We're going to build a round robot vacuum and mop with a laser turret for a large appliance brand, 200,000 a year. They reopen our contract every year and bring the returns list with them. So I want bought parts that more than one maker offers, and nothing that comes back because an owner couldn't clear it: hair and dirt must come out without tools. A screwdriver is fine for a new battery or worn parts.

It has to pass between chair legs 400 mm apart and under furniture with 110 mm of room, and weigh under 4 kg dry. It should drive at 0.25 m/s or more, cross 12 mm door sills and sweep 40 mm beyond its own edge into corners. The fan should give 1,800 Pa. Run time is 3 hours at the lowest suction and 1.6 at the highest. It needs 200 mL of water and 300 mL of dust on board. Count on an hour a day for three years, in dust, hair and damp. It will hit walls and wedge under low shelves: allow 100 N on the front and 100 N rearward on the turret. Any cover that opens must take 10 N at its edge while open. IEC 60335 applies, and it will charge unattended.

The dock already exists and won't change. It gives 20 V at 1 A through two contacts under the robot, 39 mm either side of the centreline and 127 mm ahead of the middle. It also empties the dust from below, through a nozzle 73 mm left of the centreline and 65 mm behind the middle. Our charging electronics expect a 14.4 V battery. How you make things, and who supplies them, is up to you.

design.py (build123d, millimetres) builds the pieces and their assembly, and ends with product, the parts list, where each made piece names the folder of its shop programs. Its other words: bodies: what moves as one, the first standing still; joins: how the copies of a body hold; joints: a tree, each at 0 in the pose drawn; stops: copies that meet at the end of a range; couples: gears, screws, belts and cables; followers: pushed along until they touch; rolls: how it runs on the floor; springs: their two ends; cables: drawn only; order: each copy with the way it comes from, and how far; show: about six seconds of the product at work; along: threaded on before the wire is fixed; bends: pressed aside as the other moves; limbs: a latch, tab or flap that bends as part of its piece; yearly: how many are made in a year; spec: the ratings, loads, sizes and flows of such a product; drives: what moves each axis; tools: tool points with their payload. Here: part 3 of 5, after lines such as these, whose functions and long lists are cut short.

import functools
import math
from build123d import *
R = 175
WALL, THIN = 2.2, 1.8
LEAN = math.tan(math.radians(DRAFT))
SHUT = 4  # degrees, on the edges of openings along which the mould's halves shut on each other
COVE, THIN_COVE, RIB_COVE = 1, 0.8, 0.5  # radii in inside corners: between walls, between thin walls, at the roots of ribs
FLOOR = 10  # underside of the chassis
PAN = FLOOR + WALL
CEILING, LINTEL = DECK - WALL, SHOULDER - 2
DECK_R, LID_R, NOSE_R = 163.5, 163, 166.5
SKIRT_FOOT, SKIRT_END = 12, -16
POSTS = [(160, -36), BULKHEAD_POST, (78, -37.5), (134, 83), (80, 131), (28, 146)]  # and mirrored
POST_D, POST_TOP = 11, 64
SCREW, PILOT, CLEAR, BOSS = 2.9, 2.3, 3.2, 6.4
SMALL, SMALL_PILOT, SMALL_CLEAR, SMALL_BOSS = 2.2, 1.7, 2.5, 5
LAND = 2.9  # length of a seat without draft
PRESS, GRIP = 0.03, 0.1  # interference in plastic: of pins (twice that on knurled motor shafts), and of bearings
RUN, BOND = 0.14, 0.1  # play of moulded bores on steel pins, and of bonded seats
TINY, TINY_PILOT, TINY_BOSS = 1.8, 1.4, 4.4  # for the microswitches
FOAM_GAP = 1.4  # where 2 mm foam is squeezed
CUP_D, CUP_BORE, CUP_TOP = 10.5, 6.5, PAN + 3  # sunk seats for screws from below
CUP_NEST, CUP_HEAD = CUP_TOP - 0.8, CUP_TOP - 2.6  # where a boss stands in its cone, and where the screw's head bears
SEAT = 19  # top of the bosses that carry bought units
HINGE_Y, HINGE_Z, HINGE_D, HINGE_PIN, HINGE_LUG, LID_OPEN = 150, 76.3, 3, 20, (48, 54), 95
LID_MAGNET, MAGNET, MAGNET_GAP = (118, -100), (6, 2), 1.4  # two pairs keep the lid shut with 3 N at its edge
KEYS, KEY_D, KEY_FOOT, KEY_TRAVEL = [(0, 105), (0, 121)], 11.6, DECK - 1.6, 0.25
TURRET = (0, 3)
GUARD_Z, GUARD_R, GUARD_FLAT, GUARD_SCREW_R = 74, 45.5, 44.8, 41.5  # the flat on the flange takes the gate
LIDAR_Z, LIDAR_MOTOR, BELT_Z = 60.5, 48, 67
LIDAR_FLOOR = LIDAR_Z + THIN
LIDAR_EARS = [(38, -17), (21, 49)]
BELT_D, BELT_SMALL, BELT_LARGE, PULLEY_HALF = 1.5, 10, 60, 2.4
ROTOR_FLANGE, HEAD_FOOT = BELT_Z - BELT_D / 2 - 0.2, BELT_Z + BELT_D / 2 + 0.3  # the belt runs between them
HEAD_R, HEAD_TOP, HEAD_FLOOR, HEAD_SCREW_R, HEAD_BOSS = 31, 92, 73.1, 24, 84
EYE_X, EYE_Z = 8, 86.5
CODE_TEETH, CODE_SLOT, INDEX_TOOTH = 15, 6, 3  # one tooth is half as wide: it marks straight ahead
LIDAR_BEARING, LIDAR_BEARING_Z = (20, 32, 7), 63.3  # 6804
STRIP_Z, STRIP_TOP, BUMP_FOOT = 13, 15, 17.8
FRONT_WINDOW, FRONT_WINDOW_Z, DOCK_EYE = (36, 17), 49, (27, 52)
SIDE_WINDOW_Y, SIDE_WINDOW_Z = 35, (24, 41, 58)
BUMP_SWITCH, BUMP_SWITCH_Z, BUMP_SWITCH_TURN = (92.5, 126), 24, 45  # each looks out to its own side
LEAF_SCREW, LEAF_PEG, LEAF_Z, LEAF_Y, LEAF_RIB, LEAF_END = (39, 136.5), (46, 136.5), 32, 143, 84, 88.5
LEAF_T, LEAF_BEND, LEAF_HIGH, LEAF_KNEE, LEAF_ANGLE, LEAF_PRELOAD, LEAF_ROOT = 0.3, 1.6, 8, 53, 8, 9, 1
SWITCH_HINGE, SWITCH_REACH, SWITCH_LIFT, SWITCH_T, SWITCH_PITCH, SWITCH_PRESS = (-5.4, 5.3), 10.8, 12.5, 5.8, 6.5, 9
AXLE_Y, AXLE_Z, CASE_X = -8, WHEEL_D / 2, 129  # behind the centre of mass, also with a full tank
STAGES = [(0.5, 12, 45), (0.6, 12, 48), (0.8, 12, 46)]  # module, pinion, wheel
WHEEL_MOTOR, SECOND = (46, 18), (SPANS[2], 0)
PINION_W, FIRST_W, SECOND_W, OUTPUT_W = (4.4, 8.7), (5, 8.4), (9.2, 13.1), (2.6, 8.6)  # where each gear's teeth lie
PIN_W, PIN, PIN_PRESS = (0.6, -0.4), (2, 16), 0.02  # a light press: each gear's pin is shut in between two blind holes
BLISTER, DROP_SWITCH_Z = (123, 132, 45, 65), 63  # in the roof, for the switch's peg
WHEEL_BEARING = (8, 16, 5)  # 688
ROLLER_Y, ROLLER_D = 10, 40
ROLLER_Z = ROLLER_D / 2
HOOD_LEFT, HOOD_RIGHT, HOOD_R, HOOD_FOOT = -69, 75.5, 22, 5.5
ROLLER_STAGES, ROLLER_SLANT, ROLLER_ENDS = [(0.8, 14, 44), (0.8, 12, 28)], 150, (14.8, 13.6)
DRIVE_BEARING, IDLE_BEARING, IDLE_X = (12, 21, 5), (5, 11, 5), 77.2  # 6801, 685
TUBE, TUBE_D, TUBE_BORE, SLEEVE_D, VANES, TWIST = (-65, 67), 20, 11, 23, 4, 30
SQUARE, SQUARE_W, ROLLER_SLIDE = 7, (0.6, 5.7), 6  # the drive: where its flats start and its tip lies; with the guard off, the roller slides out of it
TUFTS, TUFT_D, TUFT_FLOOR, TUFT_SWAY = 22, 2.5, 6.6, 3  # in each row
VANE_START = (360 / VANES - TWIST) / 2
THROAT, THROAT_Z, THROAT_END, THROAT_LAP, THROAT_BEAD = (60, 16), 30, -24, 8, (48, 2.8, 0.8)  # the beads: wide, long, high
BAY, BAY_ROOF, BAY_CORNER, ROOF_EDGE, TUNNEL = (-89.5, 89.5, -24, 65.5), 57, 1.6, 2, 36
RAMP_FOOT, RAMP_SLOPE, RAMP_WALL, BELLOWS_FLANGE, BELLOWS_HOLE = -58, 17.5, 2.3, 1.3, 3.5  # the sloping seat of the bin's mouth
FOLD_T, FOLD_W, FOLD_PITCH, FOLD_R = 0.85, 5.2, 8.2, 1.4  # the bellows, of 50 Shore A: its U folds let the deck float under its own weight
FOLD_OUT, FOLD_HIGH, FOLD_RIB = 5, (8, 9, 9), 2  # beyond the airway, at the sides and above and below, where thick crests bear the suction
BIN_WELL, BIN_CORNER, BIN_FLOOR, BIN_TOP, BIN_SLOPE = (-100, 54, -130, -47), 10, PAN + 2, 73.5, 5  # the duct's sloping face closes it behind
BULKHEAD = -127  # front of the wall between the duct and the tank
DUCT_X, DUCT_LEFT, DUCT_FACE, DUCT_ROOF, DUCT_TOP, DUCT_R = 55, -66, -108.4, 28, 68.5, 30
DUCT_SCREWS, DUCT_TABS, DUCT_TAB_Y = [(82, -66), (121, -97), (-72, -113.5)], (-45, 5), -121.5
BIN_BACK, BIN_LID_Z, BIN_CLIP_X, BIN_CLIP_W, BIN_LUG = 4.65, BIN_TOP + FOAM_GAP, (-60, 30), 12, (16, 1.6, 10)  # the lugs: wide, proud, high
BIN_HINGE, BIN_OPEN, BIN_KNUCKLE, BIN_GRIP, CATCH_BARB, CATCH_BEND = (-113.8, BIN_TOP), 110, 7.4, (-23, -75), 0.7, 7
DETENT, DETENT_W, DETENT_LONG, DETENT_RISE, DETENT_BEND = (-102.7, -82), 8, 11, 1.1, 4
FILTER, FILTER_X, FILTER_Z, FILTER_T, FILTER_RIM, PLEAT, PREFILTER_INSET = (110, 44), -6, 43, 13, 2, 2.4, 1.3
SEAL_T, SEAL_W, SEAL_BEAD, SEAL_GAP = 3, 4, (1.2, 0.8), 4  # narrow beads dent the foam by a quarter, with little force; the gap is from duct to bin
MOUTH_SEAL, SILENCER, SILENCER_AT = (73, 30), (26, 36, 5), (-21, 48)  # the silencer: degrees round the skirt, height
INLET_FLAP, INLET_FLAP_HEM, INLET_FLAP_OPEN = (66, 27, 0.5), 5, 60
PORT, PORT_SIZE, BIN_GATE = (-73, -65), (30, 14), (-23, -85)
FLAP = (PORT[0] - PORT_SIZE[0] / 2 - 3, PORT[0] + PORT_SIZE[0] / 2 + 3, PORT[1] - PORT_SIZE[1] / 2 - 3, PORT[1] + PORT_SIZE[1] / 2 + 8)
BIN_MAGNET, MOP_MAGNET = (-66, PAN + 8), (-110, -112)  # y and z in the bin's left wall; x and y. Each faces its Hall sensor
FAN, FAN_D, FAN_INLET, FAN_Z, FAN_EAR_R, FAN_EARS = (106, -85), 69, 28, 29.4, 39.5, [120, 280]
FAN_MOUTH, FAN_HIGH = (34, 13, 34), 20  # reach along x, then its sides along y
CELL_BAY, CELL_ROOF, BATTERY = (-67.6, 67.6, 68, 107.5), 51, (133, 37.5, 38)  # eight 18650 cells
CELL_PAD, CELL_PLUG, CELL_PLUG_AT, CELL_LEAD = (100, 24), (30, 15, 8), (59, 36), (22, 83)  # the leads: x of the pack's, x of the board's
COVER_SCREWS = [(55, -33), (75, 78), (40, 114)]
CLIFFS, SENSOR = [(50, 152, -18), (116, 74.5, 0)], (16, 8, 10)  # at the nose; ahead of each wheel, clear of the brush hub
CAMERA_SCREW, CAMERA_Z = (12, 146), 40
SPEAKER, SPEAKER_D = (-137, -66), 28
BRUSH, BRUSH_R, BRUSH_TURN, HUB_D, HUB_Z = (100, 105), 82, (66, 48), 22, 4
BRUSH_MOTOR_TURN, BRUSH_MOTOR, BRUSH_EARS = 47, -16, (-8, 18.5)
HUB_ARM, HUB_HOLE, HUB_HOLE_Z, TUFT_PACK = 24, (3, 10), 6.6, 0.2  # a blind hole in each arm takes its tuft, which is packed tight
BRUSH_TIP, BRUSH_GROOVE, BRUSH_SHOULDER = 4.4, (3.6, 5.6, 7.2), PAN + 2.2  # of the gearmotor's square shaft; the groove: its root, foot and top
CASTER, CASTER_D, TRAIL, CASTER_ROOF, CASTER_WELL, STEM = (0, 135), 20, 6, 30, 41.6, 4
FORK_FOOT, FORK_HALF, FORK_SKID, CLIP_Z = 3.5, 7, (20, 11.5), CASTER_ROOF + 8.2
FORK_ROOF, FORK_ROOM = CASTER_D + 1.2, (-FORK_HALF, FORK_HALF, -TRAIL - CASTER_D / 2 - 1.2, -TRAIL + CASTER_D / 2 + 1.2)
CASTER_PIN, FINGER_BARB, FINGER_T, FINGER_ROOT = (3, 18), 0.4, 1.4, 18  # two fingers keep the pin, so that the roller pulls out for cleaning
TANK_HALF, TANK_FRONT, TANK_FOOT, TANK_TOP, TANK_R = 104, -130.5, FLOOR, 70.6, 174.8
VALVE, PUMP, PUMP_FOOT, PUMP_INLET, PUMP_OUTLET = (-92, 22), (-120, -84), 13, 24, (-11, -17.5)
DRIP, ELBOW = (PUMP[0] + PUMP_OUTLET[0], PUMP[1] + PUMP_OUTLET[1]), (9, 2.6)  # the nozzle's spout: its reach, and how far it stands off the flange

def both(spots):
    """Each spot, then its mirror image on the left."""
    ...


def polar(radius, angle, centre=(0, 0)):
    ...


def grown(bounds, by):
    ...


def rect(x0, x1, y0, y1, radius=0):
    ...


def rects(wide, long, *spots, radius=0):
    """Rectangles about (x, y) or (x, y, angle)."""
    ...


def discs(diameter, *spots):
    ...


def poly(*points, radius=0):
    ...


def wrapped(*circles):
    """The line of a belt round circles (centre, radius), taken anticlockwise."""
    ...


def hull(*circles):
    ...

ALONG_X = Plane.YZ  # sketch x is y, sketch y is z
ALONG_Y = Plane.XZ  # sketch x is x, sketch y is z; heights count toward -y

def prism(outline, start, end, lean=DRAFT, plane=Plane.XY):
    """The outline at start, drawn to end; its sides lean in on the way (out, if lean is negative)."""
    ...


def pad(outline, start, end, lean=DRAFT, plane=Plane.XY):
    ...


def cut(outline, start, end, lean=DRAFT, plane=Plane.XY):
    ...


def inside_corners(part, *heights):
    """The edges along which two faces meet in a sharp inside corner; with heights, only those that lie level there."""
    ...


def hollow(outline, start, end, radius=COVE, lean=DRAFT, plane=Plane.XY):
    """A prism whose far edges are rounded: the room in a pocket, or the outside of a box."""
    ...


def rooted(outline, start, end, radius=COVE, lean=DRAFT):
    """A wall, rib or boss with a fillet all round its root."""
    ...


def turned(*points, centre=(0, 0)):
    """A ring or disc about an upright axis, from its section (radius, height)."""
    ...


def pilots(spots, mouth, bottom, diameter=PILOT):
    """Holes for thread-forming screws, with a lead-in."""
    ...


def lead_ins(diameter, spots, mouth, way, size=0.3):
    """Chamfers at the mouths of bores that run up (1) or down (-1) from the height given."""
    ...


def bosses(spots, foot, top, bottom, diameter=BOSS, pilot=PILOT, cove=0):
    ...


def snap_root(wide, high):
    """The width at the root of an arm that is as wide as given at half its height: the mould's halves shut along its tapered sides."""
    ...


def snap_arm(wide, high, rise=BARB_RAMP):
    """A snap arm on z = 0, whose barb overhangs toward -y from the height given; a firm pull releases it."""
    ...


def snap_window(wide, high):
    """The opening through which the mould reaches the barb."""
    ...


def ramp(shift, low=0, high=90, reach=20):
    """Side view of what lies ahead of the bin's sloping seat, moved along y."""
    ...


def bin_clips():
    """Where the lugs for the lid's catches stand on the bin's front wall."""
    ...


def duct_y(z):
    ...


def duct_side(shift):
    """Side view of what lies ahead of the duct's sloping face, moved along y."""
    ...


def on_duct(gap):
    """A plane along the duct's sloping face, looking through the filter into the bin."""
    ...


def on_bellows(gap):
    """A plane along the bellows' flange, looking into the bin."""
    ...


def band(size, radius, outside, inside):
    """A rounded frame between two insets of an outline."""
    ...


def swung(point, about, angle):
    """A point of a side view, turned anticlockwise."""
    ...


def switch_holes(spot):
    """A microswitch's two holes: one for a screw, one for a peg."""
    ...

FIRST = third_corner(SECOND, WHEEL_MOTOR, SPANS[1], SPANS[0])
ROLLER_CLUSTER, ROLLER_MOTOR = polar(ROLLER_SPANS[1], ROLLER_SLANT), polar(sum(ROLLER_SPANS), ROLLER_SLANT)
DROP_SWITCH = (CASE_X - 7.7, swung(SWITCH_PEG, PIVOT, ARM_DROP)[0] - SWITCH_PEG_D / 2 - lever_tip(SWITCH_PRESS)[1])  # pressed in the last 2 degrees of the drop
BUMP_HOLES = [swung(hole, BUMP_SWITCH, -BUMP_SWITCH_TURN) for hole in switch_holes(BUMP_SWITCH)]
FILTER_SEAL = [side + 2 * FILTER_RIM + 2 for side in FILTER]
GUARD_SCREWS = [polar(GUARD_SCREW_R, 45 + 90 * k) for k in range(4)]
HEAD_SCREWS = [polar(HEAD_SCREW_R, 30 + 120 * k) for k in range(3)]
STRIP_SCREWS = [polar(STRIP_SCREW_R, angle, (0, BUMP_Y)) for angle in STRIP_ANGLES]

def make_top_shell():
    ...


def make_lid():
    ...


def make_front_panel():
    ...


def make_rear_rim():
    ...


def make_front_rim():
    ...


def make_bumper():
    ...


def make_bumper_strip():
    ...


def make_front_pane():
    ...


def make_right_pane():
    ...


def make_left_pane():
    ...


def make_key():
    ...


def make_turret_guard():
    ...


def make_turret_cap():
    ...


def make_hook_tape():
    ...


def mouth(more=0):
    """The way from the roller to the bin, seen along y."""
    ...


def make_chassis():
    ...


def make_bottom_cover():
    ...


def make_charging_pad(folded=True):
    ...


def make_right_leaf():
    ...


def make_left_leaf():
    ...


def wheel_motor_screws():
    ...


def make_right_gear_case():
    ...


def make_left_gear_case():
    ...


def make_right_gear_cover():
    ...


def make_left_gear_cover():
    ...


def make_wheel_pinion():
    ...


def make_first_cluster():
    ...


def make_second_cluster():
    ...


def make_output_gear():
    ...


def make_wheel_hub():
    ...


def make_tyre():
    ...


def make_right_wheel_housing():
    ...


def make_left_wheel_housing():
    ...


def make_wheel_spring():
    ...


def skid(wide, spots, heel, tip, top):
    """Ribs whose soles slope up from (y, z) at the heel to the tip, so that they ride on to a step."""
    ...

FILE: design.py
def tuft_spots():
    """Across and along the roller: a row's tufts stand in a chevron."""
    middle, pitch = sum(TUBE) / 2, (TUBE[1] - TUBE[0]) / TUFTS
    steps = [k - (TUFTS - 1) / 2 for k in range(TUFTS)]
    return [(TUFT_SWAY * (4 * abs(step) / TUFTS - 1), middle + step * pitch) for step in steps]


def tuft_holes():
    with BuildPart() as holes:
        pad(discs(TUFT_D, *tuft_spots()), TUFT_FLOOR, SLEEVE_D / 2 + 0.5, 0, ALONG_X)
        pad(discs(TUFT_D, *tuft_spots()), TUFT_FLOOR, TUFT_FLOOR - 0.3, 45, ALONG_X)  # room for the tuft's fold
    return holes.part


def tube_bores():
    return [prism(discs(TUBE_BORE), end, sum(TUBE) / 2) for end in TUBE]


def make_roller_tube():
    with BuildPart() as tube:
        pad(discs(TUBE_D), *TUBE, 0)
        add(tube_bores(), mode=Mode.SUBTRACT)
        with PolarLocations(0, VANES):
            add(tuft_holes(), mode=Mode.SUBTRACT)
    return tube.part


def chevron(section):
    """A section wound one way to the roller's middle and back again."""
    middle, half = sum(TUBE) / 2, (TUBE[1] - TUBE[0]) / 2
    face = Plane.XY.offset(middle) * section.faces()[0]
    with BuildPart() as wound:
        add(Solid.extrude_linear_with_rotation(face, (0, 0, middle), (0, 0, half), TWIST))
        mirror(about=Plane.XY.offset(middle))
    return wound.part


def make_roller_sleeve():
    r = SLEEVE_D / 2
    with BuildPart() as sleeve:
        pad(discs(SLEEVE_D), *TUBE, 0)
        with PolarLocations(0, VANES, VANE_START):
            add(chevron(poly((r - 1, -1.1), polar(ROLLER_D / 2, -1.7), polar(ROLLER_D / 2, 1.7), (r - 1, 1.1))))
        cut(discs(TUBE_D), *TUBE, 0)
        with PolarLocations(0, VANES):
            add(tuft_holes(), mode=Mode.SUBTRACT)
    return sleeve.part


def make_bristle_row():
    """Each tuft is folded round a wire anchor and driven through the sleeve into the tube."""
    line = [(TUFT_SWAY, TUBE[0]), (-TUFT_SWAY, sum(TUBE) / 2), (TUFT_SWAY, TUBE[1])]
    with BuildPart() as row:
        pad(poly(*[(y + 1.5, z) for y, z in line], *[(y - 1.5, z) for y, z in line[::-1]]), TUBE_D / 2, ROLLER_D / 2 + 1, -3, ALONG_X)
        add(prism(discs(ROLLER_D) - discs(SLEEVE_D), TUBE[0] + 1, TUBE[1] - 1, 0), mode=Mode.INTERSECT)
        pad(discs(TUFT_D + 2 * PRESS, *tuft_spots()), TUFT_FLOOR, SLEEVE_D / 2 + 1, 0, ALONG_X)
    return row.part


def roller_end(reach):
    """The flange and plug of a roller end; the tube lies below z = 0."""
    with BuildPart() as end:
        pad(discs(SLEEVE_D + 5), 0, reach, 1)
        cut(discs(SLEEVE_D + 2), reach, THIN, 1)  # collects hair
        pad(discs(TUBE_BORE - 0.06), 0, -9)
        cut(discs(TUBE_BORE - 3.8), -9, 0, 1)
    return end.part


def make_drive_end():
    flats, tip = [TUBE[0] - HOOD_LEFT + w for w in SQUARE_W]
    root = SQUARE + 2 * (flats - THIN) * LEAN
    with BuildPart() as end:
        add(roller_end(3))
        pad(rects(root, root, radius=1.2), THIN, tip)  # its flats lie parallel to the socket's
        chamfer(end.edges().group_by(Axis.Z)[-1], 0.6)
        cut(discs(3.4), 0, tip, 1)
    return end.part


def make_idle_end():
    with BuildPart() as end:
        add(roller_end(HOOD_RIGHT - TUBE[1] - ROLLER_SLIDE - 0.3))
        pad(discs(IDLE_BEARING[0] + 2), THIN, IDLE_X - TUBE[1], 1)
        seat = IDLE_X - TUBE[1] + LAND
        pad(discs(IDLE_BEARING[0] - BOND), THIN, seat, 0)
        pad(discs(IDLE_BEARING[0] - BOND), seat, seat + 1.8, 1)
        cut(discs(2.6), 0, seat + 1.8, 1)
    return end.part


def bellows_skin(inside=False):
    wall, less, rib = (1, FOLD_T, FOLD_RIB) if inside else (0, 0, 0)
    cuff, hole = 2.25, BELLOWS_HOLE + 0.1  # the cuff is stretched by 0.35 a side
    first = -(THROAT_END + THROAT_BEAD[1] + 0.2 + FOLD_T)  # the first fold closes ahead of the beads
    sleeve = first + len(FOLD_HIGH) * FOLD_PITCH + less
    with BuildPart() as skin:
        pad(mouth(cuff - wall), -THROAT_END - THROAT_LAP, -THROAT_END, 0, ALONG_Y)
        pad(mouth(FOLD_T - less), -THROAT_END, sleeve, 0, ALONG_Y)
        add(hollow(mouth(hole - wall), 62, sleeve, FOLD_R - less, 0, ALONG_Y))
        for k, high in enumerate(FOLD_HIGH):
            crest = rects(THROAT[0] + 2 * (FOLD_OUT - less), THROAT[1] + 2 * (high - rib), (0, THROAT_Z), radius=2 + FOLD_OUT - less)
            middle = first + k * FOLD_PITCH + FOLD_W / 2
            for way in (1, -1):
                add(hollow(crest, middle, middle + way * (FOLD_W / 2 - less), FOLD_R - less, 0, ALONG_Y))
        fillet(inside_corners(skin.part), FOLD_R - FOLD_T + less)
    return skin.part


def make_bellows():
    with BuildPart() as bellows:
        add(bellows_skin() & prism(ramp(0), -50, 50, 0, ALONG_X))
        add(prism(mouth(BELLOWS_HOLE + 3.1), 40, 62, 0, ALONG_Y) & prism(ramp(-BELLOWS_FLANGE) - ramp(0, -1, 91, 21), -50, 50, 0, ALONG_X))  # carries the foam that seals the bin's mouth
        add(bellows_skin(inside=True), mode=Mode.SUBTRACT)
    return bellows.part


# ---- Bin and fan duct
def bin_room(inset):
    x0, x1, y0, y1 = grown(BIN_WELL, 0.35 - inset)
    with BuildPart() as room:
        pad(rect(x0, x1, y0, y1, BIN_CORNER + 0.35 - inset), BIN_TOP, BIN_FLOOR + inset)
        over_tunnel = prism(rect(-TUNNEL - WALL - 1.5 - inset, R, -R, 0), BIN_FLOOR, BIN_TOP)
        add(prism(ramp(-BIN_BACK - 1.05 * inset), -R, R, 0, ALONG_X) & over_tunnel, mode=Mode.SUBTRACT)
        add(prism(duct_side(SEAL_GAP + inset), -R, R, 0, ALONG_X), mode=Mode.INTERSECT)
    return room.part


def filter_outline(more=0):
    return rects(FILTER[0] + 2 * more, FILTER[1] + 2 * more, radius=3 + more)


def flap_pegs():
    return [(PORT[0] + side * 10, PORT[1] + PORT_SIZE[1] / 2 + 3) for side in (1, -1)]


def bin_wall(more=0):
    """How far the bin's sloping front wall lies from the bellows' flange, along its normal."""
    return (BIN_BACK + 1.05 * more - BELLOWS_FLANGE) * math.cos(math.radians(RAMP_SLOPE))


def bin_left(z):
    return BIN_WELL[0] - 0.35 + (BIN_TOP - z) * LEAN


def make_bin():
    y, z = BIN_HINGE
    middle, magnet = SEAL_W / 2, bin_left(BIN_MAGNET[1]) + MAGNET[1] + 0.1
    ear = discs(5.2, BIN_HINGE) + poly((y, z), (y, z - 2.6), (y + 5.2, z - 4.6), (y + 5.2, z))
    with BuildPart() as bin_:
        add(bin_room(0) - bin_room(THIN))
        fillet(inside_corners(bin_.part), THIN_COVE)
        pad(band(MOUTH_SEAL, 7, middle - 1, middle + 1), bin_wall(), bin_wall() - 1, 20, on_bellows(0))  # dents the mouth's seal
        cut(mouth(), 40, 68, 0, ALONG_Y)
        cut(filter_outline(), THIN, -1, -BIN_SLOPE - 1, on_duct(SEAL_GAP))  # flares to lead the filter in
        cut(rects(*PORT_SIZE, PORT, radius=3), BIN_FLOOR, BIN_FLOOR + THIN, 0)
        pad(discs(2.8, *flap_pegs()), BIN_FLOOR, PAN, 0)
        add(prism(rects(BIN_LUG[0], 2 * BIN_LUG[1], *bin_clips()), BIN_TOP, BIN_TOP - BIN_LUG[2]))
        for x in BIN_CLIP_X:
            for way in (1, -1):
                pad(ear - discs(PIN[0] - PRESS, BIN_HINGE), x + way * (BIN_KNUCKLE / 2 + 0.3), x + way * (BIN_KNUCKLE / 2 + 3.3), 0, ALONG_X)
        pad(rect(magnet - 1, magnet + 1.3, BIN_MAGNET[0] - 4.5, BIN_MAGNET[0] + 4.5), BIN_FLOOR + THIN, BIN_MAGNET[1] + 4.5)
        cut(discs(MAGNET[0] + BOND, BIN_MAGNET), magnet, magnet - 3, 0, ALONG_X)
        add(rooted(rects(2, 30, (40, -85)) + rects(2, 16, (-90, -92)), BIN_FLOOR, PAN, RIB_COVE, 0))  # feet
        pad(discs(4, BIN_GATE), BIN_FLOOR, PAN, 10)  # takes the sprue
    return bin_.part


def bin_mouth(inset, radius=0):
    """The outline of the bin's top; the radius is that of its rear corners."""
    with BuildSketch() as outline:
        add(Pos(0, 0, -BIN_TOP) * bin_room(inset).faces().sort_by(Axis.Z)[-1])
        if radius:
            fillet(outline.vertices().group_by(Axis.Y)[0], radius)
    return outline.sketch


def bin_lid_clips():
    return [Location((x, y, BIN_LID_Z)) * Pos(0, BIN_LUG[1] + 0.05) * Rot(0, 180, 0) for x, y in bin_clips()]


def bin_detent():
    return Location((*DETENT, BIN_LID_Z), -90) * Rot(0, 180, 0)


def bin_catch():
    """An arm on z = 0 whose square barb overhangs toward -y, with a tab by which a fingertip pulls it off its lug."""
    high = FOAM_GAP + BIN_LUG[2]
    lean = high * LEAN
    flank = poly((lean, 0), (0, high), (-CATCH_BARB, high), (-CATCH_BARB, high + 0.5), (2, high + 3.5), (3.2, high + 3.5), (lean + 1.2, high + 0.5), (1.2, 0))
    with BuildPart() as arm:
        pad(flank, -BIN_CLIP_W, BIN_CLIP_W, 0, ALONG_X)
        add(prism(rects(snap_root(BIN_CLIP_W, high), 10), 0, high + 4, SHUT), mode=Mode.INTERSECT)
    return arm.part


def make_bin_lid():
    (y, z), top, high = BIN_HINGE, BIN_LID_Z + THIN, FOAM_GAP + BIN_LUG[2]
    tail = swung((duct_y(z - 4) + SEAL_GAP, z - 4), BIN_HINGE, -BIN_OPEN)  # meets the bin's rear wall
    knuckle = poly(tail, (y + 2, tail[1]), (y + 2.1, BIN_LID_Z), (y + 5, BIN_LID_Z), (y + 5, top), (tail[0], top), (tail[0] - 0.05, BIN_LID_Z))
    with BuildPart() as lid:
        ears = rects(BIN_LUG[0], 2 * (BIN_LUG[1] + 1.25), *bin_clips()) + rects(4, snap_root(DETENT_W, DETENT_LONG), (DETENT[0] + DETENT_LONG * LEAN + 2, DETENT[1]))
        pad(bin_mouth(0) + ears, BIN_LID_Z, top, 0)
        pad(bin_mouth(THIN + 0.25, COVE + THIN) - bin_mouth(2 * THIN + 0.25, COVE), BIN_LID_Z, BIN_LID_Z - 6, 2)
        fillet(inside_corners(lid.part, BIN_LID_Z), RIB_COVE)
        hollows = [(BIN_GRIP[0], BIN_GRIP[1] + way * 8.8) for way in (1, -1)]  # for finger and thumb
        pad(rects(39.6, 36.8, BIN_GRIP, radius=6), BIN_LID_Z, BIN_LID_Z - 10)
        cut(rects(36, 15.6, *hollows, radius=4), top, top - 10)
        fillet(inside_corners(lid.part), COVE)
        for x in BIN_CLIP_X:
            pad(knuckle - discs(PIN[0] + RUN, BIN_HINGE), x - BIN_KNUCKLE / 2, x + BIN_KNUCKLE / 2, 0, ALONG_X)
        with Locations(*bin_lid_clips()):
            add(bin_catch())
            add(prism(snap_window(BIN_CLIP_W, high), -THIN, 0, 0), mode=Mode.SUBTRACT)
        with Locations(bin_detent()):
            add(snap_arm(DETENT_W, DETENT_LONG, DETENT_RISE))
    return lid.part


def make_bin_gasket():
    with BuildPart() as cord:
        pad(bin_mouth(0) - bin_mouth(2), BIN_LID_Z, BIN_LID_Z - 2, 0)
    return cord.part


def make_mouth_seal():
    with BuildPart() as seal:
        pad(band(MOUTH_SEAL, 7, 0, SEAL_W), 0, SEAL_T, 0)
    return seal.part


def make_inlet_flap():
    with BuildPart() as flap:  # its weight lays it on the sloping wall, and the air lifts it
        pad(rects(*INLET_FLAP[:2], radius=2), 0, INLET_FLAP[2], 0)
    return flap.part

def make_flap():
    with BuildPart() as flap:
        pad(rect(*FLAP, 2) - discs(3, *flap_pegs()), -1.5, 0, 0)
    return flap.part


def make_filter_seal():
    with BuildPart() as seal:
        pad(band(FILTER_SEAL, 6, 0, SEAL_W), 0, SEAL_T, 0)
    return seal.part


def make_prefilter():
    with BuildPart() as foam:  # it is tucked into the filter's frame, and comes out for washing
        pad(filter_outline(-PREFILTER_INSET), 0, 3, 0)
    return foam.part


def duct_plans(inset):
    """The low duct under the fan, the riser beside the bin and the arm behind the filter."""
    y0, y1, rear, right = FAN[1] - DUCT_R + inset, FAN[1] + DUCT_R - inset, BULKHEAD + 0.3 + inset, FAN[0] - FAN_D / 2 - 1 - inset
    with BuildSketch() as low:
        with BuildLine():
            Polyline((FAN[0], y1), (DUCT_X + inset, y1), (DUCT_X + inset, y0), (FAN[0], y0))
            CenterArc(FAN, DUCT_R - inset, -90, 180)
        make_face()
    return low.sketch, rect(DUCT_X + inset, right, rear, y1), rect(DUCT_LEFT + inset, right, rear, DUCT_FACE - inset)


def duct_room(inset):
    (low, riser, arm), foot = duct_plans(inset), PAN + FOAM_GAP
    with BuildPart() as room:
        pad(arm, foot, DUCT_TOP - inset)
        cut(duct_side(-inset), -R, R, 0, ALONG_X)
        pad(riser, foot, DUCT_TOP - inset)
        pad(low, foot, DUCT_ROOF - inset)
    return room.part


def make_fan_duct():
    *inner, outer = DUCT_SCREWS
    with BuildPart() as duct:
        add(duct_room(0))
        fillet(inside_corners(duct.part), THIN_COVE)
        pad(rect(outer[0], DUCT_LEFT + 1, outer[1] - 0.9, outer[1] + 0.9), CUP_TOP, CUP_TOP + 9)
        pad(discs(BOSS, outer), CUP_TOP, CUP_TOP + 9)
        pad(discs(BOSS, outer), CUP_TOP, CUP_NEST, 10)
        pilots([outer], CUP_NEST, CUP_TOP + 9)
        add(duct_room(THIN), mode=Mode.SUBTRACT)
        fillet(inside_corners(duct.part), THIN_COVE)
        cut(filter_outline(-1.2), -THIN, 1, -BIN_SLOPE - 1, on_duct(0))
        cut(discs(FAN_INLET, FAN), DUCT_ROOF - THIN, DUCT_ROOF, 0)
        bosses(inner, DUCT_ROOF - THIN, CUP_NEST, DUCT_ROOF - THIN, cove=THIN_COVE)
        add(rooted(rects(10, 2, *[(x, DUCT_TAB_Y) for x in DUCT_TABS]), DUCT_TOP, CEILING - 0.8, THIN_COVE))
    return duct.part


def make_duct_gasket():
    with BuildPart() as strip:
        pad(Sketch() + duct_plans(0) - duct_plans(4), PAN, PAN + 2, 0)
    return strip.part


def make_fan_seal():
    with BuildPart() as seal:
        pad(discs(FAN_INLET + 14) - discs(FAN_INLET), 0, 2, 0)
    return seal.part


def make_silencer():
    with BuildPart() as foam:
        pad(rects(*SILENCER[:2], radius=2), 0, SILENCER[2], 0)
    return foam.part


def nozzle_bores():
    """Through the tip, and through the spout."""
    reach, back = ELBOW
    return prism(discs(1.7), 11, -back - 0.8), prism(discs(1.4, (0, -back)), -reach, 0, plane=ALONG_X)


def make_water_nozzle():
    reach, back = ELBOW
    with BuildPart() as nozzle:  # its flange lies on z = 0; its tip seals in the tank's valve, whose slit the pump's suction opens
        add(turned((0, -back - 2.2), (2.3, -back - 2.2), (2.3, 1.5), (2.85, 1.5), (2.85, 4), (2, 4), (2, 9.5), (1.5, 11), (0, 11)))
        pad(rects(10, 5.9), 0, 1.5, 0)
        pad(discs(3.2, (0, -back)), 0, -reach, 0, ALONG_X)
        add(nozzle_bores(), mode=Mode.SUBTRACT)
    return nozzle.part


# ---- Lidar
def lidar_outline(inset=0):
    return hull(((0, 0), HEAD_R + 4 - inset), ((0, LIDAR_MOTOR), 15 - inset))


def make_lidar_base():
    _, outside, wide = LIDAR_BEARING
    with BuildPart() as base:
        pad(Sketch() + [hull((ear, 3.8), ((ear[0] / 2, ear[1] * 0.8), 3.8)) for ear in both(LIDAR_EARS)], LIDAR_Z, LIDAR_FLOOR, 0)
        pad(lidar_outline(), LIDAR_Z, LIDAR_Z + 7, 1)
        cut(lidar_outline(1.6), LIDAR_Z + 7, LIDAR_FLOOR, 1)
        pad(discs(outside + 4), LIDAR_FLOOR, LIDAR_BEARING_Z + wide, 1)
        fillet(inside_corners(base.part, LIDAR_FLOOR), THIN_COVE)
        cut(discs(outside + BOND), LIDAR_BEARING_Z, LIDAR_BEARING_Z + LAND, 0)
        cut(discs(outside + BOND), LIDAR_BEARING_Z + LAND, LIDAR_BEARING_Z + wide, -1.5)
        lead_ins(outside + 3 * BOND, [(0, 0)], LIDAR_BEARING_Z + wide, -1, 0.4)
        add(hollow(discs(outside - 3), LIDAR_BEARING_Z, LIDAR_FLOOR, THIN_COVE, 0), mode=Mode.SUBTRACT)
        cut(discs(CLEAR, *both(LIDAR_EARS)) + discs(6.1, (0, LIDAR_MOTOR)) + discs(2.2, *both([(8.5, LIDAR_MOTOR)])) + discs(5), LIDAR_Z, LIDAR_FLOOR, 0)
        cut(rect(-24.6, -18.2, -2.5, 2.5, 1), LIDAR_Z, LIDAR_FLOOR, 0)  # lead of the interrupter
    return base.part


def make_lidar_rotor():
    bore, _, wide = LIDAR_BEARING
    seat, flange, under = (BELT_LARGE - BELT_D) / 2, ROTOR_FLANGE, HEAD_FLOOR - THIN
    with BuildPart() as rotor:
        add(turned((seat - THIN - 0.1, flange - 1.2), (HEAD_R, flange - 1.2), (HEAD_R, flange), (seat, flange), (seat, flange + 1.6), (seat - 0.15, HEAD_FLOOR), (0, HEAD_FLOOR), (0, under), (seat - THIN - 0.2, under)))
        fillet(inside_corners(rotor.part, under), THIN_COVE)
        fillet(inside_corners(rotor.part, flange), BELT_D / 2)
        with BuildSketch() as ring:  # slotted ring for the interrupter
            add(discs(2 * seat) - discs(2 * (seat - THIN - 0.1)))
            with PolarLocations(seat, CODE_TEETH):
                Rectangle(6, CODE_SLOT, mode=Mode.SUBTRACT)
            add(rects(6, CODE_SLOT, *[(-seat, way * (INDEX_TOOTH + CODE_SLOT) / 2) for way in (1, -1)]), mode=Mode.SUBTRACT)  # narrows the index tooth
        pad(ring.sketch, flange - 1.2, flange - 2.6, 0)
        add(rooted(discs(bore + 3.4), under, LIDAR_BEARING_Z + wide, THIN_COVE, 5))
        pad(discs(bore - BOND), LIDAR_BEARING_Z + wide, LIDAR_BEARING_Z + wide - LAND, 0)
        pad(discs(bore - BOND), LIDAR_BEARING_Z + wide - LAND, LIDAR_BEARING_Z + 0.3, 1.5)
        cut(discs(bore - 3.6), HEAD_FLOOR, LIDAR_BEARING_Z, -1.2)
        bosses(HEAD_SCREWS, HEAD_FLOOR, HEAD_BOSS, HEAD_FLOOR, SMALL_BOSS, SMALL_PILOT, THIN_COVE)
        pad(discs(2.5, (0, 13)), HEAD_FLOOR, HEAD_FLOOR + 2, 0)  # clocks the range finder
    return rotor.part


def head_room():
    return hollow(discs(BELT_LARGE - BELT_D + 0.3), HEAD_FOOT, HEAD_TOP - 1.6, THIN_COVE)


def make_lidar_cover():
    with BuildPart() as cover:
        pad(discs(2 * HEAD_R), HEAD_FOOT, HEAD_TOP)
        fillet(cover.edges().group_by(Axis.Z)[-1], 1.5)
        add(head_room(), mode=Mode.SUBTRACT)
        add(rooted(discs(7.8, *HEAD_SCREWS), HEAD_TOP - 1.6, HEAD_BOSS, THIN_COVE))
        cut(discs(4.8, *HEAD_SCREWS), HEAD_TOP, HEAD_BOSS + 1.6)
        cut(discs(SMALL_CLEAR, *HEAD_SCREWS), HEAD_BOSS, HEAD_TOP, 0)
        cut(discs(6.6, *both([(EYE_X, EYE_Z)])), -24, -40, 0, ALONG_Y)
    return cover.part


def make_lidar_pulley():
    r, half = (BELT_SMALL - BELT_D) / 2, BELT_D / 2 + 0.1
    with BuildPart() as pulley:
        add(turned((1 - PRESS, -PULLEY_HALF), (r + 1.7, -PULLEY_HALF), (r + 1.7, -half - 0.5), (r, -half), (r, half), (r + 1.7, half + 0.5), (r + 1.7, PULLEY_HALF), (1 - PRESS, PULLEY_HALF)))
        lead_ins(2 - 2 * PRESS, [(0, 0)], -PULLEY_HALF, 1)  # pressed on until it is flush with the shaft's end
    return pulley.part


# ---- Side brushes and caster
def drilled(diameter, spot, floor, mouth):
    """A blind hole along x, with its drill's point."""
    point = diameter / 2 / math.tan(math.radians(59))
    return Plane(origin=(0, *spot), z_dir=(1, 0, 0)) * turned((0, floor - point), (diameter / 2, floor), (diameter / 2, mouth), (0, mouth))


def make_brush_hub(holes=True):
    low, (hole, deep) = HUB_Z, HUB_HOLE
    root, foot = PAN + 0.2, BRUSH_GROOVE[1]
    flank = [(2.27, root), (2.25, foot + 1.4), (1.9, foot + 0.8), (1.9, foot + 0.4), (2.4, foot - 0.1), (3.4, foot - 0.1), (3.5, root - 0.8), (3.9, root)]
    with BuildPart() as hub:
        pad(discs(HUB_D), low, low + 2)
        with PolarLocations(0, 3):
            add(prism(rect(HUB_ARM - deep - 2, HUB_ARM, -2.6, 2.6, 0.8), low, 2 * HUB_HOLE_Z - low) + prism(rect(4, HUB_ARM - deep, -1, 1), low, FLOOR - 2))
        pad(discs(12), low + 2, BRUSH_SHOULDER)
        cut(rects(4.64, 4.64), BRUSH_SHOULDER, root)
        cut(rects(8.6, 4.7), low, root)
        for side in (1, -1):  # two fingers snap into the shaft's groove; the collar round them keeps hair off
            finger = poly(*[(side * x, z) for x, z in flank])
            add(prism(finger, -2, 2, 0, ALONG_Y) & prism(rects(20, 3), root, low))
        if holes:
            with PolarLocations(0, 3):
                add(drilled(hole, (0, HUB_HOLE_Z), HUB_ARM - deep, HUB_ARM + 1), mode=Mode.SUBTRACT)
    return hub.part


def make_tuft():
    """Folded round a wire anchor and driven into its hole."""
    strands = [(BRUSH_R - 9 * (k % 2), 1.5 * k) for k in range(-4, 5)]
    (hole, deep), root, z = HUB_HOLE, HUB_ARM + 0.1, HUB_HOLE_Z
    with BuildPart() as tuft:
        pad(poly((root, -1.6), (30, -1.6), (55, -2.6), *[(math.sqrt(x * x - y * y), y * (1 - 0.2 * (k % 2))) for k, (x, y) in enumerate(strands)], (55, 2.6), (30, 1.6), (root, 1.6)), 0, FLOOR, 0)
        add(prism(poly((root, z - 1.6), (60, 0.3), (90, 0.3), (90, 1.4), (62, 1.9), (root, z + 1.6)), -10, 10, 0, ALONG_Y), mode=Mode.INTERSECT)
        pad(discs(hole + TUFT_PACK, (0, z)), HUB_ARM - deep, root, 0, ALONG_X)
    return tuft.part


def fork_slots():
    """Side view of the seat for the roller's pin, and of the slits that free the finger behind it."""
    r, y, z = CASTER_PIN[0] / 2 + 0.02, -TRAIL, CASTER_D / 2
    barb, back = y - r + FINGER_BARB, y - r - FINGER_T
    way_in = poly((barb, z), (barb, z - 1.7), (y - r - 0.3, FORK_FOOT), (y + r + 0.2, FORK_FOOT), (y + r, z))
    return discs(2 * r, (y, z)) + way_in + poly((y - r, z), (y - 0.4, z), (y - 0.5, FINGER_ROOT), (y - r, FINGER_ROOT)) + rect(back - 1.1, back, FORK_FOOT, FINGER_ROOT)


def fork_outside():
    with BuildPart() as body:
        add(hollow(rect(*grown(FORK_ROOM, THIN), 5), FORK_FOOT, FORK_ROOF + 2, 1.5))
        pad(rects(2.2, 4, *both([(FORK_HALF + THIN + 0.8, 1.7 - TRAIL)])), FORK_FOOT, CASTER_D / 2 + 5)  # keep the pin endwise
    return body.part


def make_caster_fork():
    roof = FORK_ROOF
    with BuildPart() as fork:
        add(fork_outside())
        add(hollow(rect(*FORK_ROOM, 3.2), FORK_FOOT, roof, THIN_COVE), mode=Mode.SUBTRACT)
        add(skid(2.4, [(0, 0)], (FORK_ROOM[3] + THIN + 0.3, FORK_FOOT), FORK_SKID, roof - 1))
        pad(discs(STEM + 4.4), roof + 2, CASTER_ROOF - 1)
        cut(discs(STEM - 0.04), roof, CASTER_ROOF, 0)
        add(prism(fork_slots(), -10, 10, 0, ALONG_X) & prism(rects(CASTER_PIN[1] + 0.4, 40), FORK_FOOT, roof), mode=Mode.SUBTRACT)
    return fork.part


def make_caster_roller():
    r = CASTER_D / 2
    with BuildPart() as roller:
        with BuildSketch(Plane.XZ):
            with BuildLine():
                ThreePointArc((r - 1.6, -6), (r, 0), (r - 1.6, 6))
                Polyline((r - 1.6, 6), (r - 3.2, 6), (r - 3.3, 1.1), (3.3, 1.1), (3.2, 6.7), (1.66, 6.7), ((3 + RUN) / 2, 1.4), ((3 + RUN) / 2, -1.4), (1.66, -6.7), (3.2, -6.7), (3.3, -1.1), (r - 3.3, -1.1), (r - 3.2, -6), (r - 1.6, -6))
            make_face()
        revolve(axis=Axis.Z)
    return roller.part


def stem_profile(grooved=True):
    r, foot, clip = STEM / 2, CASTER_D + 1.5, CLIP_Z
    groove = [(r, clip), (1.6, clip), (1.6, clip + 0.65), (r, clip + 0.65)] if grooved else []
    return [(0, foot), (r - 0.3, foot), (r, foot + 0.3), (r, CASTER_ROOF - 1), (3.5, CASTER_ROOF - 1), (3.5, CASTER_ROOF), (r, CASTER_ROOF), *groove, (r, clip + 2.2), (r - 0.3, clip + 2.5), (0, clip + 2.5)]


def make_caster_stem():
    with BuildPart() as stem:
        add(turned(*stem_profile()))
    return stem.part


# ---- Bought parts
def make_screw(d, length, head, high, tapping=True):
    tip = (0.1 * d, -length) if tapping else (0.4 * d, -length)
    with BuildPart() as screw:
        add(turned((0, -length), tip, (d / 2, (0.8 if tapping else 0.12) * d - length), (d / 2, 0), (head / 2, 0), (head / 2, 0.55 * high), (0.33 * head, high), (0, high)))
        cut(rects(0.55 * head, 0.13 * head) + rects(0.13 * head, 0.55 * head), high, 0.4 * high, 0)
    return screw.part


def make_countersunk_screw():
    with BuildPart() as screw:
        add(turned((0, -10), (0.3, -10), (1.5, -7.6), (1.5, -1.5), (3, 0), (0, 0)))
        cut(rects(3, 0.7) + rects(0.7, 3), 0, -1.2, 0)
    return screw.part


def make_pin(d, length):
    with BuildPart() as pin:
        pad(discs(d), 0, length, 0)
        chamfer(pin.edges().filter_by(GeomType.CIRCLE), d / 10)
    return pin.part


def make_bearing_ring(sizes, outer):
    bore, outside, wide = sizes
    split = bore + (outside - bore) * 0.32
    with BuildPart() as ring:
        if outer:
            pad(discs(outside) - discs(outside - (outside - bore) * 0.32), 0, wide, 0)
            pad(discs(outside - 1) - discs(split + 0.1), 0.3, wide - 0.3, 0)  # balls and shields
        else:
            pad(discs(split) - discs(bore), 0, wide, 0)
    return ring.part


def make_e_clip():
    with BuildPart() as clip:
        pad(discs(7) - discs(3.2) - poly((0, 0), (4, -2.4), (4, 2.4)), 0, 0.6, 0)
    return clip.part


def make_motor(d, length, boss, boss_high, shaft, screw, screw_r, tabs):
    """A brushed motor's can; it seats on z = 0, its shaft points up."""
    cap = length / 7
    with BuildPart() as motor:
        pad(discs(d), 0, cap - length, 0)
        fillet(motor.faces().sort_by(Axis.Z)[-1].edges(), 0.9)
        pad(discs(d - 1), cap - length, -length, 0)
        pad(discs(boss), 0, boss_high, 0)
        cut(discs(shaft + 0.04), -boss_high - 1, boss_high, 0)
        cut(discs(screw, *both([(screw_r, 0)])), 0, -3.8, 0)
        pad(discs(boss), -length, -length - tabs / 2, 0)
        pad(rects(0.4, d / 10, *both([(d / 3, 0)])), -length, -length - tabs, 0)
    return motor.part


def make_wheel_motor():
    with BuildPart() as motor:
        add(make_motor(24.4, 30.8, 6.4, 1.5, 2, 3, 8.5, 1))
        pad(discs(23), -31.6, -32.6, 0)  # encoder board
        pad(discs(13), -32.6, -35.4, 0)  # magnet disc under its cap
        pad(rects(3, 4, (8.6, 0), (-8.6, 0)) + rects(12, 4, (0, 9)), -32.6, -35.6, 0)  # Hall sensors and socket
    return motor.part


def make_shaft(d, out, boss_high):
    with BuildPart() as shaft:
        pad(discs(d), -boss_high - 0.9, out, 0)
        chamfer(shaft.edges().group_by(Axis.Z)[-1], 0.2)
    return shaft.part


def make_brush_motor():
    ears = [(BRUSH_EARS[0], side * BRUSH_EARS[1]) for side in (1, -1)]
    with BuildPart() as motor:
        pad(hull((ears[0], 3.8), (ears[1], 3.8)), SEAT, SEAT + 2, 0)
        pad(hull(((0, 0), 12.5), ((BRUSH_MOTOR, 0), 13)), SEAT, SEAT + 11)
        pad(discs(24.4, (BRUSH_MOTOR, 0)), SEAT + 11, SEAT + 27, 0)
        pad(discs(23.4, (BRUSH_MOTOR, 0)), SEAT + 27, SEAT + 29.5, 0)
        pad(discs(6, (BRUSH_MOTOR, 0)) + rects(0.4, 2.4, (BRUSH_MOTOR - 8, 0), (BRUSH_MOTOR + 8, 0)), SEAT + 29.5, SEAT + 31.5, 0)
        pad(discs(10), SEAT, SEAT - 3, 0)
        cut(discs(6.05), SEAT - 3, SEAT + 8, 0)
        cut(discs(CLEAR, *ears), SEAT, SEAT + 2, 0)
    return motor.part


def make_brush_shaft():
    neck, foot, top = BRUSH_GROOVE
    with BuildPart() as shaft:
        pad(discs(6), BRUSH_SHOULDER, SEAT + 7.9, 0)
        pad(rects(4.45, 4.45, radius=0.5), BRUSH_TIP, BRUSH_SHOULDER, 0)
        chamfer(shaft.edges().group_by(Axis.Z)[0], 0.3)  # spreads the hub's fingers
        cut(discs(8) - discs(neck), foot, top, 0)
    return shaft.part


def make_fan_housing():
    reach, y0, y1 = FAN_MOUTH
    with BuildPart() as fan:
        pad(Sketch() + [hull((polar(FAN_EAR_R, angle), 3.8), (polar(30, angle), 3.8)) for angle in FAN_EARS], 0, 2, 0)
        pad(discs(FAN_D), 0, FAN_HIGH, 0)
        fillet(fan.edges().group_by(Axis.Z)[-1], 4)
        pad(rect(0, reach, y0, y1), 0, FAN_HIGH, 0)
        cut(discs(FAN_D - 5) + rect(0, reach, y0 + 1.5, y1 - 1.5), 1.5, FAN_HIGH - 3, 0)
        cut(discs(FAN_INLET), 0, 1.5, 0)
        pad(discs(36), FAN_HIGH, FAN_HIGH + 10, 0)  # motor
        pad(discs(42), FAN_HIGH + 10, FAN_HIGH + 11.2, 0)  # its driver board
        pad(rects(5, 11, (-16, 0)), FAN_HIGH + 11.2, FAN_HIGH + 16, 0)
        cut(discs(3.04), FAN_HIGH - 3, FAN_HIGH + 9, 0)
        cut(discs(CLEAR, *[polar(FAN_EAR_R, angle) for angle in FAN_EARS]), 0, 2, 0)
    return fan.part


def make_impeller():
    with BuildPart() as impeller:
        add(turned((0, 7), (3, 7), (9, 13.5), (27, 14.5), (27, 15.7), (1.5, 15.7), (1.5, FAN_HIGH + 8.9), (0, FAN_HIGH + 8.9)))
        add(turned((FAN_INLET / 2, 2.2), (FAN_INLET / 2 + 1.2, 2.2), (27, 6.8), (27, 8), (FAN_INLET / 2, 3.6)))
        with BuildSketch() as blades:
            with PolarLocations(0, 9):
                add(poly((11, 0), (12, 0), polar(19, 26), polar(26.6, 42), polar(26.6, 45), polar(18.6, 29.5)))
        add(prism(blades.sketch, 2, 15, 0) & turned((0, 3), (FAN_INLET / 2, 3), (27, 7.4), (27, 15), (0, 15)))
    return impeller.part


def make_pump():
    z = VALVE[1] + 5
    with BuildPart() as pump:
        pad(hull(((-PUMP_FOOT, 0), 3.8), ((PUMP_FOOT, 0), 3.8)), SEAT, SEAT + 2, 0)
        pad(rect(-8, 8, -20, 4, 2), SEAT, z + 9, 0)
        pad(discs(15.4, (0, z)), -4, -26, 0, ALONG_Y)  # motor
        pad(discs(3, (0, VALVE[1])), 20, PUMP_INLET, 0, ALONG_Y)  # inlet
        pad(hull((PUMP_OUTLET, 2.4), ((-5, PUMP_OUTLET[1]), 2.4)), z + 4, z + 9, 0)
        pad(discs(3, PUMP_OUTLET), z + 4, z - 1, 0)  # outlet
        cut(discs(CLEAR, *both([(PUMP_FOOT, 0)])), SEAT, SEAT + 2, 0)
    return pump.part


def make_tank_valve():
    with BuildPart() as valve:
        outside = [(5.4, -1), (5.4, 0), (4.35, 0), (4.35, 2), (4.9, 2.2), (4, 3), (3, 8.5), (0, 8.5)]
        add(turned(*outside, (0, 7.5), (2.2, 7.5), (2.2, 1.4), (1.75, 1), (1.75, 0.4), (2.6, -1)))  # only a short lip grips the nozzle
    return valve.part


def make_filter():
    """Its flange lies on z = 0, on the bin's wall; 44 pleats give 350 square centimetres of paper."""
    (wide, high), count, middle = SEAL_BEAD, int((FILTER[0] - 4) / PLEAT), SEAL_W / 2
    with BuildPart() as pack:
        pad(filter_outline(GRIP), 0, FILTER_T, 0)
        pad(filter_outline(FILTER_RIM), 0, -1, 0)
        pad(band(FILTER_SEAL, 6, middle - wide / 2, middle + wide / 2), -1, -1 - high, 0)
        cut(filter_outline(-1.5), FILTER_T, FILTER_T - 3, 0)  # for the prefilter
        pleats = [poly((x - PLEAT / 2 + 0.1, -1), (x + PLEAT / 2 - 0.1, -1), (x, FILTER_T - 4)) for x in [(k - (count - 1) / 2) * PLEAT for k in range(count)]]
        cut(Sketch() + pleats, 2 - FILTER[1] / 2, FILTER[1] / 2 - 2, 0, ALONG_Y)
    return pack.part


def make_battery():
    long, wide, high = BATTERY
    with BuildPart() as pack:
        pad(rect(-wide / 2, wide / 2, 0, high, 9), -long / 2, long / 2, 0, ALONG_X)
    return pack.part


def make_block(wide, long, high):
    with BuildPart() as block:
        pad(rects(wide, long), 0, high, 0)
    return block.part


def make_battery_plug():
    with BuildPart() as plug:  # both halves, mated; it hangs under z = 0
        pad(rects(*CELL_PLUG[:2], radius=1), 0, -CELL_PLUG[2], 0)
        pad(rects(12, 5), -CELL_PLUG[2], -CELL_PLUG[2] - 2, 0)  # latch
    return plug.part


def make_cliff_sensor():
    with BuildPart() as sensor:
        add(make_block(*SENSOR))
        pad(discs(4.6, *both([(3.6, 0)])), 0, -1.6, 0)  # emitter and receiver
        pad(rects(8, 4), SENSOR[2], SENSOR[2] + 3, 0)  # socket
    return sensor.part


def make_hall_sensor():
    with BuildPart() as sensor:
        add(make_block(*SENSOR[:2], 4))
        pad(rects(8, 4), 4, 8, 0)  # socket
    return sensor.part


def make_side_sensor():
    with BuildPart() as sensor:
        add(make_block(7, 12, SIDE_WINDOW_Z[2] - PAN))
        pad(discs(7, *[(0, z - PAN) for z in (SIDE_WINDOW_Z[0] + 8, SIDE_WINDOW_Z[2] - 8)]), 3.5, 8, 0, ALONG_X)  # line laser and receiver
    return sensor.part


def make_camera():
    low, face = CAMERA_Z + 2, NOSE_R - 0.5
    with BuildPart() as camera:
        pad(rect(-17, 17, CAMERA_SCREW[1] - 4, face - 6), CAMERA_Z, low, 0)
        pad(rect(-20, DOCK_EYE[0] + 4, low, FRONT_WINDOW_Z + 7, 3), 11 - face, -face, 0, ALONG_Y)
        pad(discs(7, (0, FRONT_WINDOW_Z)) + discs(4.6, *both([(11, FRONT_WINDOW_Z)])), -face, -face - 2, 0, ALONG_Y)  # camera and two line lasers
        pad(discs(3.6, DOCK_EYE), -face, -face - 1, 0, ALONG_Y)  # receiver for the dock's beam
        cut(discs(CLEAR, *both([CAMERA_SCREW])), CAMERA_Z, low, 0)
    return camera.part


def make_speaker():
    r = SPEAKER_D / 2
    with BuildPart() as speaker:  # it faces down
        add(turned((0, 1), (5, 1.9), (r - 2, 0.6), (r - 2, 0), (r, 0), (r, 1.1), (r - 2.4, 1.1), (r - 2.8, 3.1), (6.75, 3.1), (6.75, 5), (0, 5)))
    return speaker.part


def make_switch_case():
    with BuildPart() as case:
        pad(rect(-6.4, 6.4, -1.5, 5), 0, SWITCH_T, 0)
        cut(discs(2, *both([(SWITCH_PITCH / 2, 0)])), 0, SWITCH_T, 0)
        cut(rect(-2.75, -0.25, 2.2, 5), 2.05, 3.75, 0)
        cut(discs(1.3, SWITCH_HINGE), 1.2, 4.6, 0)
        pad(rects(0.5, 3.5, *[(5.08 * k, -3.25) for k in (-1, 0, 1)]), 2.3, 3.5, 0)
    return case.part


def make_switch_lever():
    with BuildPart() as lever:
        pad(discs(1.2, SWITCH_HINGE) + rects(SWITCH_REACH, 0.3, (*polar(SWITCH_REACH / 2, SWITCH_LIFT, SWITCH_HINGE), SWITCH_LIFT)), 1.3, 4.5, 0)
        pad(discs(1.6, (-1.5, SWITCH_T / 2)), -4, -6.1, 0, ALONG_Y)  # plunger
    return lever.part


def make_tact_body():
    with BuildPart() as body:
        add(make_block(6, 6, 3.5))
        pad(rects(1.6, 0.7, *both([(3.7, 2.25), (3.7, -2.25)])), 0, 0.3, 0)
        cut(discs(3.6), 3.5, 2.25, 0)
    return body.part


def make_tact_button():
    with BuildPart() as button:
        pad(discs(3.5), 2.5, 5, 0)
    return button.part


def make_range_finder():
    with BuildPart() as finder:
        pad(rect(-15, 15, -12, 17, 2), HEAD_FLOOR, HEAD_TOP - 2, 0)
        pad(discs(6, *both([(EYE_X, EYE_Z)])), -17, -26, 0, ALONG_Y)  # laser and lens
        pad(discs(LIDAR_BEARING[0] - 3.7) - discs(12), HEAD_FLOOR, LIDAR_BEARING_Z + 2, 0)  # receiving coil
        cut(discs(2.5, (0, 13)), HEAD_FLOOR, HEAD_FLOOR + 2.5, 0)
    return finder.part


def make_lidar_coil():
    with BuildPart() as coil:
        pad(discs(10.6), LIDAR_FLOOR, HEAD_FLOOR - 1.5, 0)
    return coil.part


def make_index_sensor():
    seat = (BELT_LARGE - BELT_D) / 2
    with BuildPart() as sensor:
        pad(rect(-seat - 2.4, 4.4 - seat, -2.5, 2.5), LIDAR_FLOOR, LIDAR_FLOOR + 2.1, 0)
        cut(rect(-seat - 0.4, 2.5 - seat, -3, 3), LIDAR_FLOOR + 0.7, LIDAR_FLOOR + 3, 0)
    return sensor.part


def make_belt():
    with BuildPart() as belt:
        middle = wrapped(((0, 0), BELT_LARGE / 2), ((0, LIDAR_MOTOR), BELT_SMALL / 2))
        with BuildSketch(Plane(origin=middle @ 0, z_dir=middle % 0)):
            Circle(BELT_D / 2)
        sweep(path=middle)
    return belt.part


def make_magnet():
    with BuildPart() as magnet:
        pad(discs(MAGNET[0]), 0, MAGNET[1], 0)
    return magnet.part


# ---- Places
SIDES = {1: "right", -1: "left"}
UP, DOWN, FRONT, REAR = [0, 0, 1], [0, 0, -1], [0, 1, 0], [0, -1, 0]
FLIP = Rot(180, 0, 0)
MOTORS = {  # can, length, boss, its height, shaft, screws, their radius, tabs
    "roller": (27.7, 37.8, 10, 2, 2.3, 2.5, 8, 5),
    "lidar": (24.4, 12.3, 6, 1.2, 2, 2, 8.5, 2.5),
}


def at(spot, z=0, turn=0):
    return Location((spot[0], spot[1], z), turn)


def facing(origin, x_dir, z_dir):
    return Plane(origin=origin, x_dir=x_dir, z_dir=z_dir).location


def in_arm(side, spot=(0, 0), w=0, turn=0):
    """A place in a wheel's gear case; the left one is the mirror image of the right."""
    return facing((side * CASE_X, AXLE_Y, AXLE_Z), (0, side, 0), (side, 0, 0)) * at((side * spot[0], spot[1]), w, turn if side > 0 else 180 - turn)


def in_deck(spot=(0, 0), w=0, turn=0):
    """A place in the roller's gear case."""
    return facing((HOOD_LEFT, ROLLER_Y, ROLLER_Z), (0, -1, 0), (-1, 0, 0)) * at(spot, w, turn)


def on_roller(x=0):
    return facing((x, ROLLER_Y, ROLLER_Z), (0, 1, 0), (1, 0, 0))


def on_sleeve(turn=0):
    """The ends of the chevrons lead as the roller sweeps rearward, and gather the dirt at the throat."""
    return facing((sum(TUBE), ROLLER_Y, ROLLER_Z), (0, 1, 0), (-1, 0, 0)) * at((0, 0), 0, turn)


def on_turret(spot=(0, 0), z=0):
    return at(TURRET) * at(spot, z)


def on_skirt(angle, z):
    """A place on the inside of the skirt, looking inward."""
    return facing((*polar(R - WALL - (z - SKIRT_FOOT) * LEAN, angle), z), (*polar(1, angle + 90), 0), (*polar(-1, angle), -LEAN))


def meshed(turn, centre, other, stage):
    """How a pinion stands to mesh with the wheel that is turned so."""
    way = math.degrees(math.atan2(other[1] - centre[1], other[0] - centre[0]))
    return way + 180 + 180 / stage[1] - (turn - way) * stage[2] / stage[1]


SECOND_TURN = meshed(0, (0, 0), SECOND, STAGES[2])
FIRST_TURN = meshed(SECOND_TURN, SECOND, FIRST, STAGES[1])
PINION_TURN = meshed(FIRST_TURN, FIRST, WHEEL_MOTOR, STAGES[0])
CLUSTER_TURN = meshed(0, (0, 0), ROLLER_CLUSTER, ROLLER_STAGES[1])
ROLLER_PINION_TURN = meshed(CLUSTER_TURN, ROLLER_CLUSTER, ROLLER_MOTOR, ROLLER_STAGES[0])
BRUSHES = [at(spot, 0, turn) for spot, turn in zip(both([BRUSH]), BRUSH_TURN)]
CELLS = (0, sum(CELL_BAY[2:]) / 2)
MODULE = at((0, AXLE_Y))
SWITCHES = [  # wheel drop right and left, bumper right and left
    MODULE * at(DROP_SWITCH, DROP_SWITCH_Z),
    MODULE * at(both([DROP_SWITCH])[1], DROP_SWITCH_Z + SWITCH_T, 180) * FLIP,
    at(BUMP_SWITCH, BUMP_SWITCH_Z, -BUMP_SWITCH_TURN),
    at(both([BUMP_SWITCH])[1], BUMP_SWITCH_Z + SWITCH_T, 180 + BUMP_SWITCH_TURN) * FLIP,
]
NOZZLE_Y, VALVE_Y = BULKHEAD + 1.5, TANK_FRONT - (TANK_TOP - VALVE[1]) * LEAN
BIN_HALL = (BIN_WELL[0] - 2.6, *BIN_MAGNET)
FLAP_PLACE = on_bellows(bin_wall(THIN)).location

if __name__ == "__main__":
    long_screw, tiny_screw = make_screw(SCREW, 9.5, 5.5, 2.4), make_screw(TINY, 10, 3.2, 1.5)
    small_screw, sunk_screw = make_screw(SMALL, 6.5, 4.2, 1.8), make_countersunk_screw()
    m3_screw, m2_screw = make_screw(3, 5, 5.6, 2.4, False), make_screw(2, 4, 4, 1.6, False)
    m25_screw = make_screw(2.5, 5, 5, 2.1, False)
    gear_pin, pivot_pin, hinge_pin, magnet = make_pin(*PIN), make_pin(4, 50), make_pin(HINGE_D, HINGE_PIN), make_magnet()
    wheel_pinion, first_cluster, second_cluster, output_gear = make_wheel_pinion(), make_first_cluster(), make_second_cluster(), make_output_gear()
    wheel_hub, tyre, wheel_spring, wheel_motor, wheel_shaft = make_wheel_hub(), make_tyre(), make_wheel_spring(), make_wheel_motor(), make_shaft(2, PINION_W[1], 1.5)
    wheel_outer, wheel_inner = make_bearing_ring(WHEEL_BEARING, True), make_bearing_ring(WHEEL_BEARING, False)
    brush_motor, brush_shaft, brush_hub, tuft, bristle_row = make_brush_motor(), make_brush_shaft(), make_brush_hub(), make_tuft(), make_bristle_row()
    switch_case, switch_lever, tact_body, tact_button, key = make_switch_case(), make_switch_lever(), make_tact_body(), make_tact_button(), make_key()
    cliff_sensor, hall_sensor, side_sensor = make_cliff_sensor(), make_hall_sensor(), make_side_sensor()
    charging_pad, hook_tape = make_charging_pad(), make_hook_tape()
    motor_screws, across = wheel_motor_screws()
    assembly = Compound(children=[
        Location() * make_chassis(),  # Chassis-1
        Location() * make_top_shell(),  # Top shell-1
        Location() * make_bottom_cover(),  # Bottom cover-1
        Location() * make_lid(),  # Lid-1
        *[facing((side * HINGE_LUG[1], HINGE_Y, HINGE_Z), FRONT, (-side, 0, 0)) * hinge_pin for side in SIDES],  # Hinge pin
        Location() * make_front_panel(),  # Front panel-1
        Location() * make_rear_rim(),  # Rear rim-1
        on_turret() * make_turret_guard(),  # Turret guard-1
        on_turret() * make_turret_cap(),  # Turret cap-1
        at(KEYS[0]) * key,  # Power key-1
        at(KEYS[1]) * key,  # Home key-1
        *[at(spot, POST_TOP - 2) * FLIP * long_screw for spot in both(POSTS)],  # Shell screw
        *[at(spot, FLOOR - 2) * FLIP * sunk_screw for spot in both(COVER_SCREWS)],  # Cover screw
        *[on_turret(spot, GUARD_Z + 2) * small_screw for spot in GUARD_SCREWS],  # Guard screw
        Location() * make_bumper(),  # Bumper-1
        Location() * make_bumper_strip(),  # Bumper strip-1
        Location() * make_front_rim(),  # Front rim-1
        Location() * make_front_pane(),  # Front pane-1
        Location() * make_right_pane(),  # Right pane-1
        Location() * make_left_pane(),  # Left pane-1
        Location() * make_right_leaf(),  # Right leaf spring-1
        Location() * make_left_leaf(),  # Left leaf spring-1
        *[at(spot, BUMP_FOOT - 2) * FLIP * small_screw for spot in STRIP_SCREWS],  # Strip screw
        *[at(spot, LEAF_Z + LEAF_T) * long_screw for spot in both([LEAF_SCREW])],  # Leaf screw
        *[place * switch_case for place in SWITCHES],  # Microswitch
        *[place * switch_lever for place in SWITCHES],  # Switch lever
        *[MODULE * at(spot, DROP_SWITCH_Z) * FLIP * tiny_screw for spot in both(switch_holes(DROP_SWITCH)[:1])],  # Drop switch screw
        *[at(spot, BUMP_SWITCH_Z + SWITCH_T) * tiny_screw for spot in both(BUMP_HOLES[:1])],  # Bump switch screw
        MODULE * make_right_wheel_housing(),  # Right wheel housing-1
        MODULE * make_left_wheel_housing(),  # Left wheel housing-1
        in_arm(1) * make_right_gear_case(),  # Right gear case-1
        in_arm(-1, turn=180) * make_left_gear_case(),  # Left gear case-1
        in_arm(1) * make_right_gear_cover(),  # Right gear cover-1
        in_arm(-1, turn=180) * make_left_gear_cover(),  # Left gear cover-1

        *[in_arm(side, WHEEL_MOTOR, 0, across - 180 * (side > 0)) * wheel_motor for side in SIDES],  # Wheel motor
        *[in_arm(side, WHEEL_MOTOR) * wheel_shaft for side in SIDES],  # Wheel motor shaft
        *[in_arm(side, WHEEL_MOTOR, 0, PINION_TURN) * wheel_pinion for side in SIDES],  # Wheel pinion
        *[in_arm(side, FIRST, 0, FIRST_TURN) * first_cluster for side in SIDES],  # First cluster gear
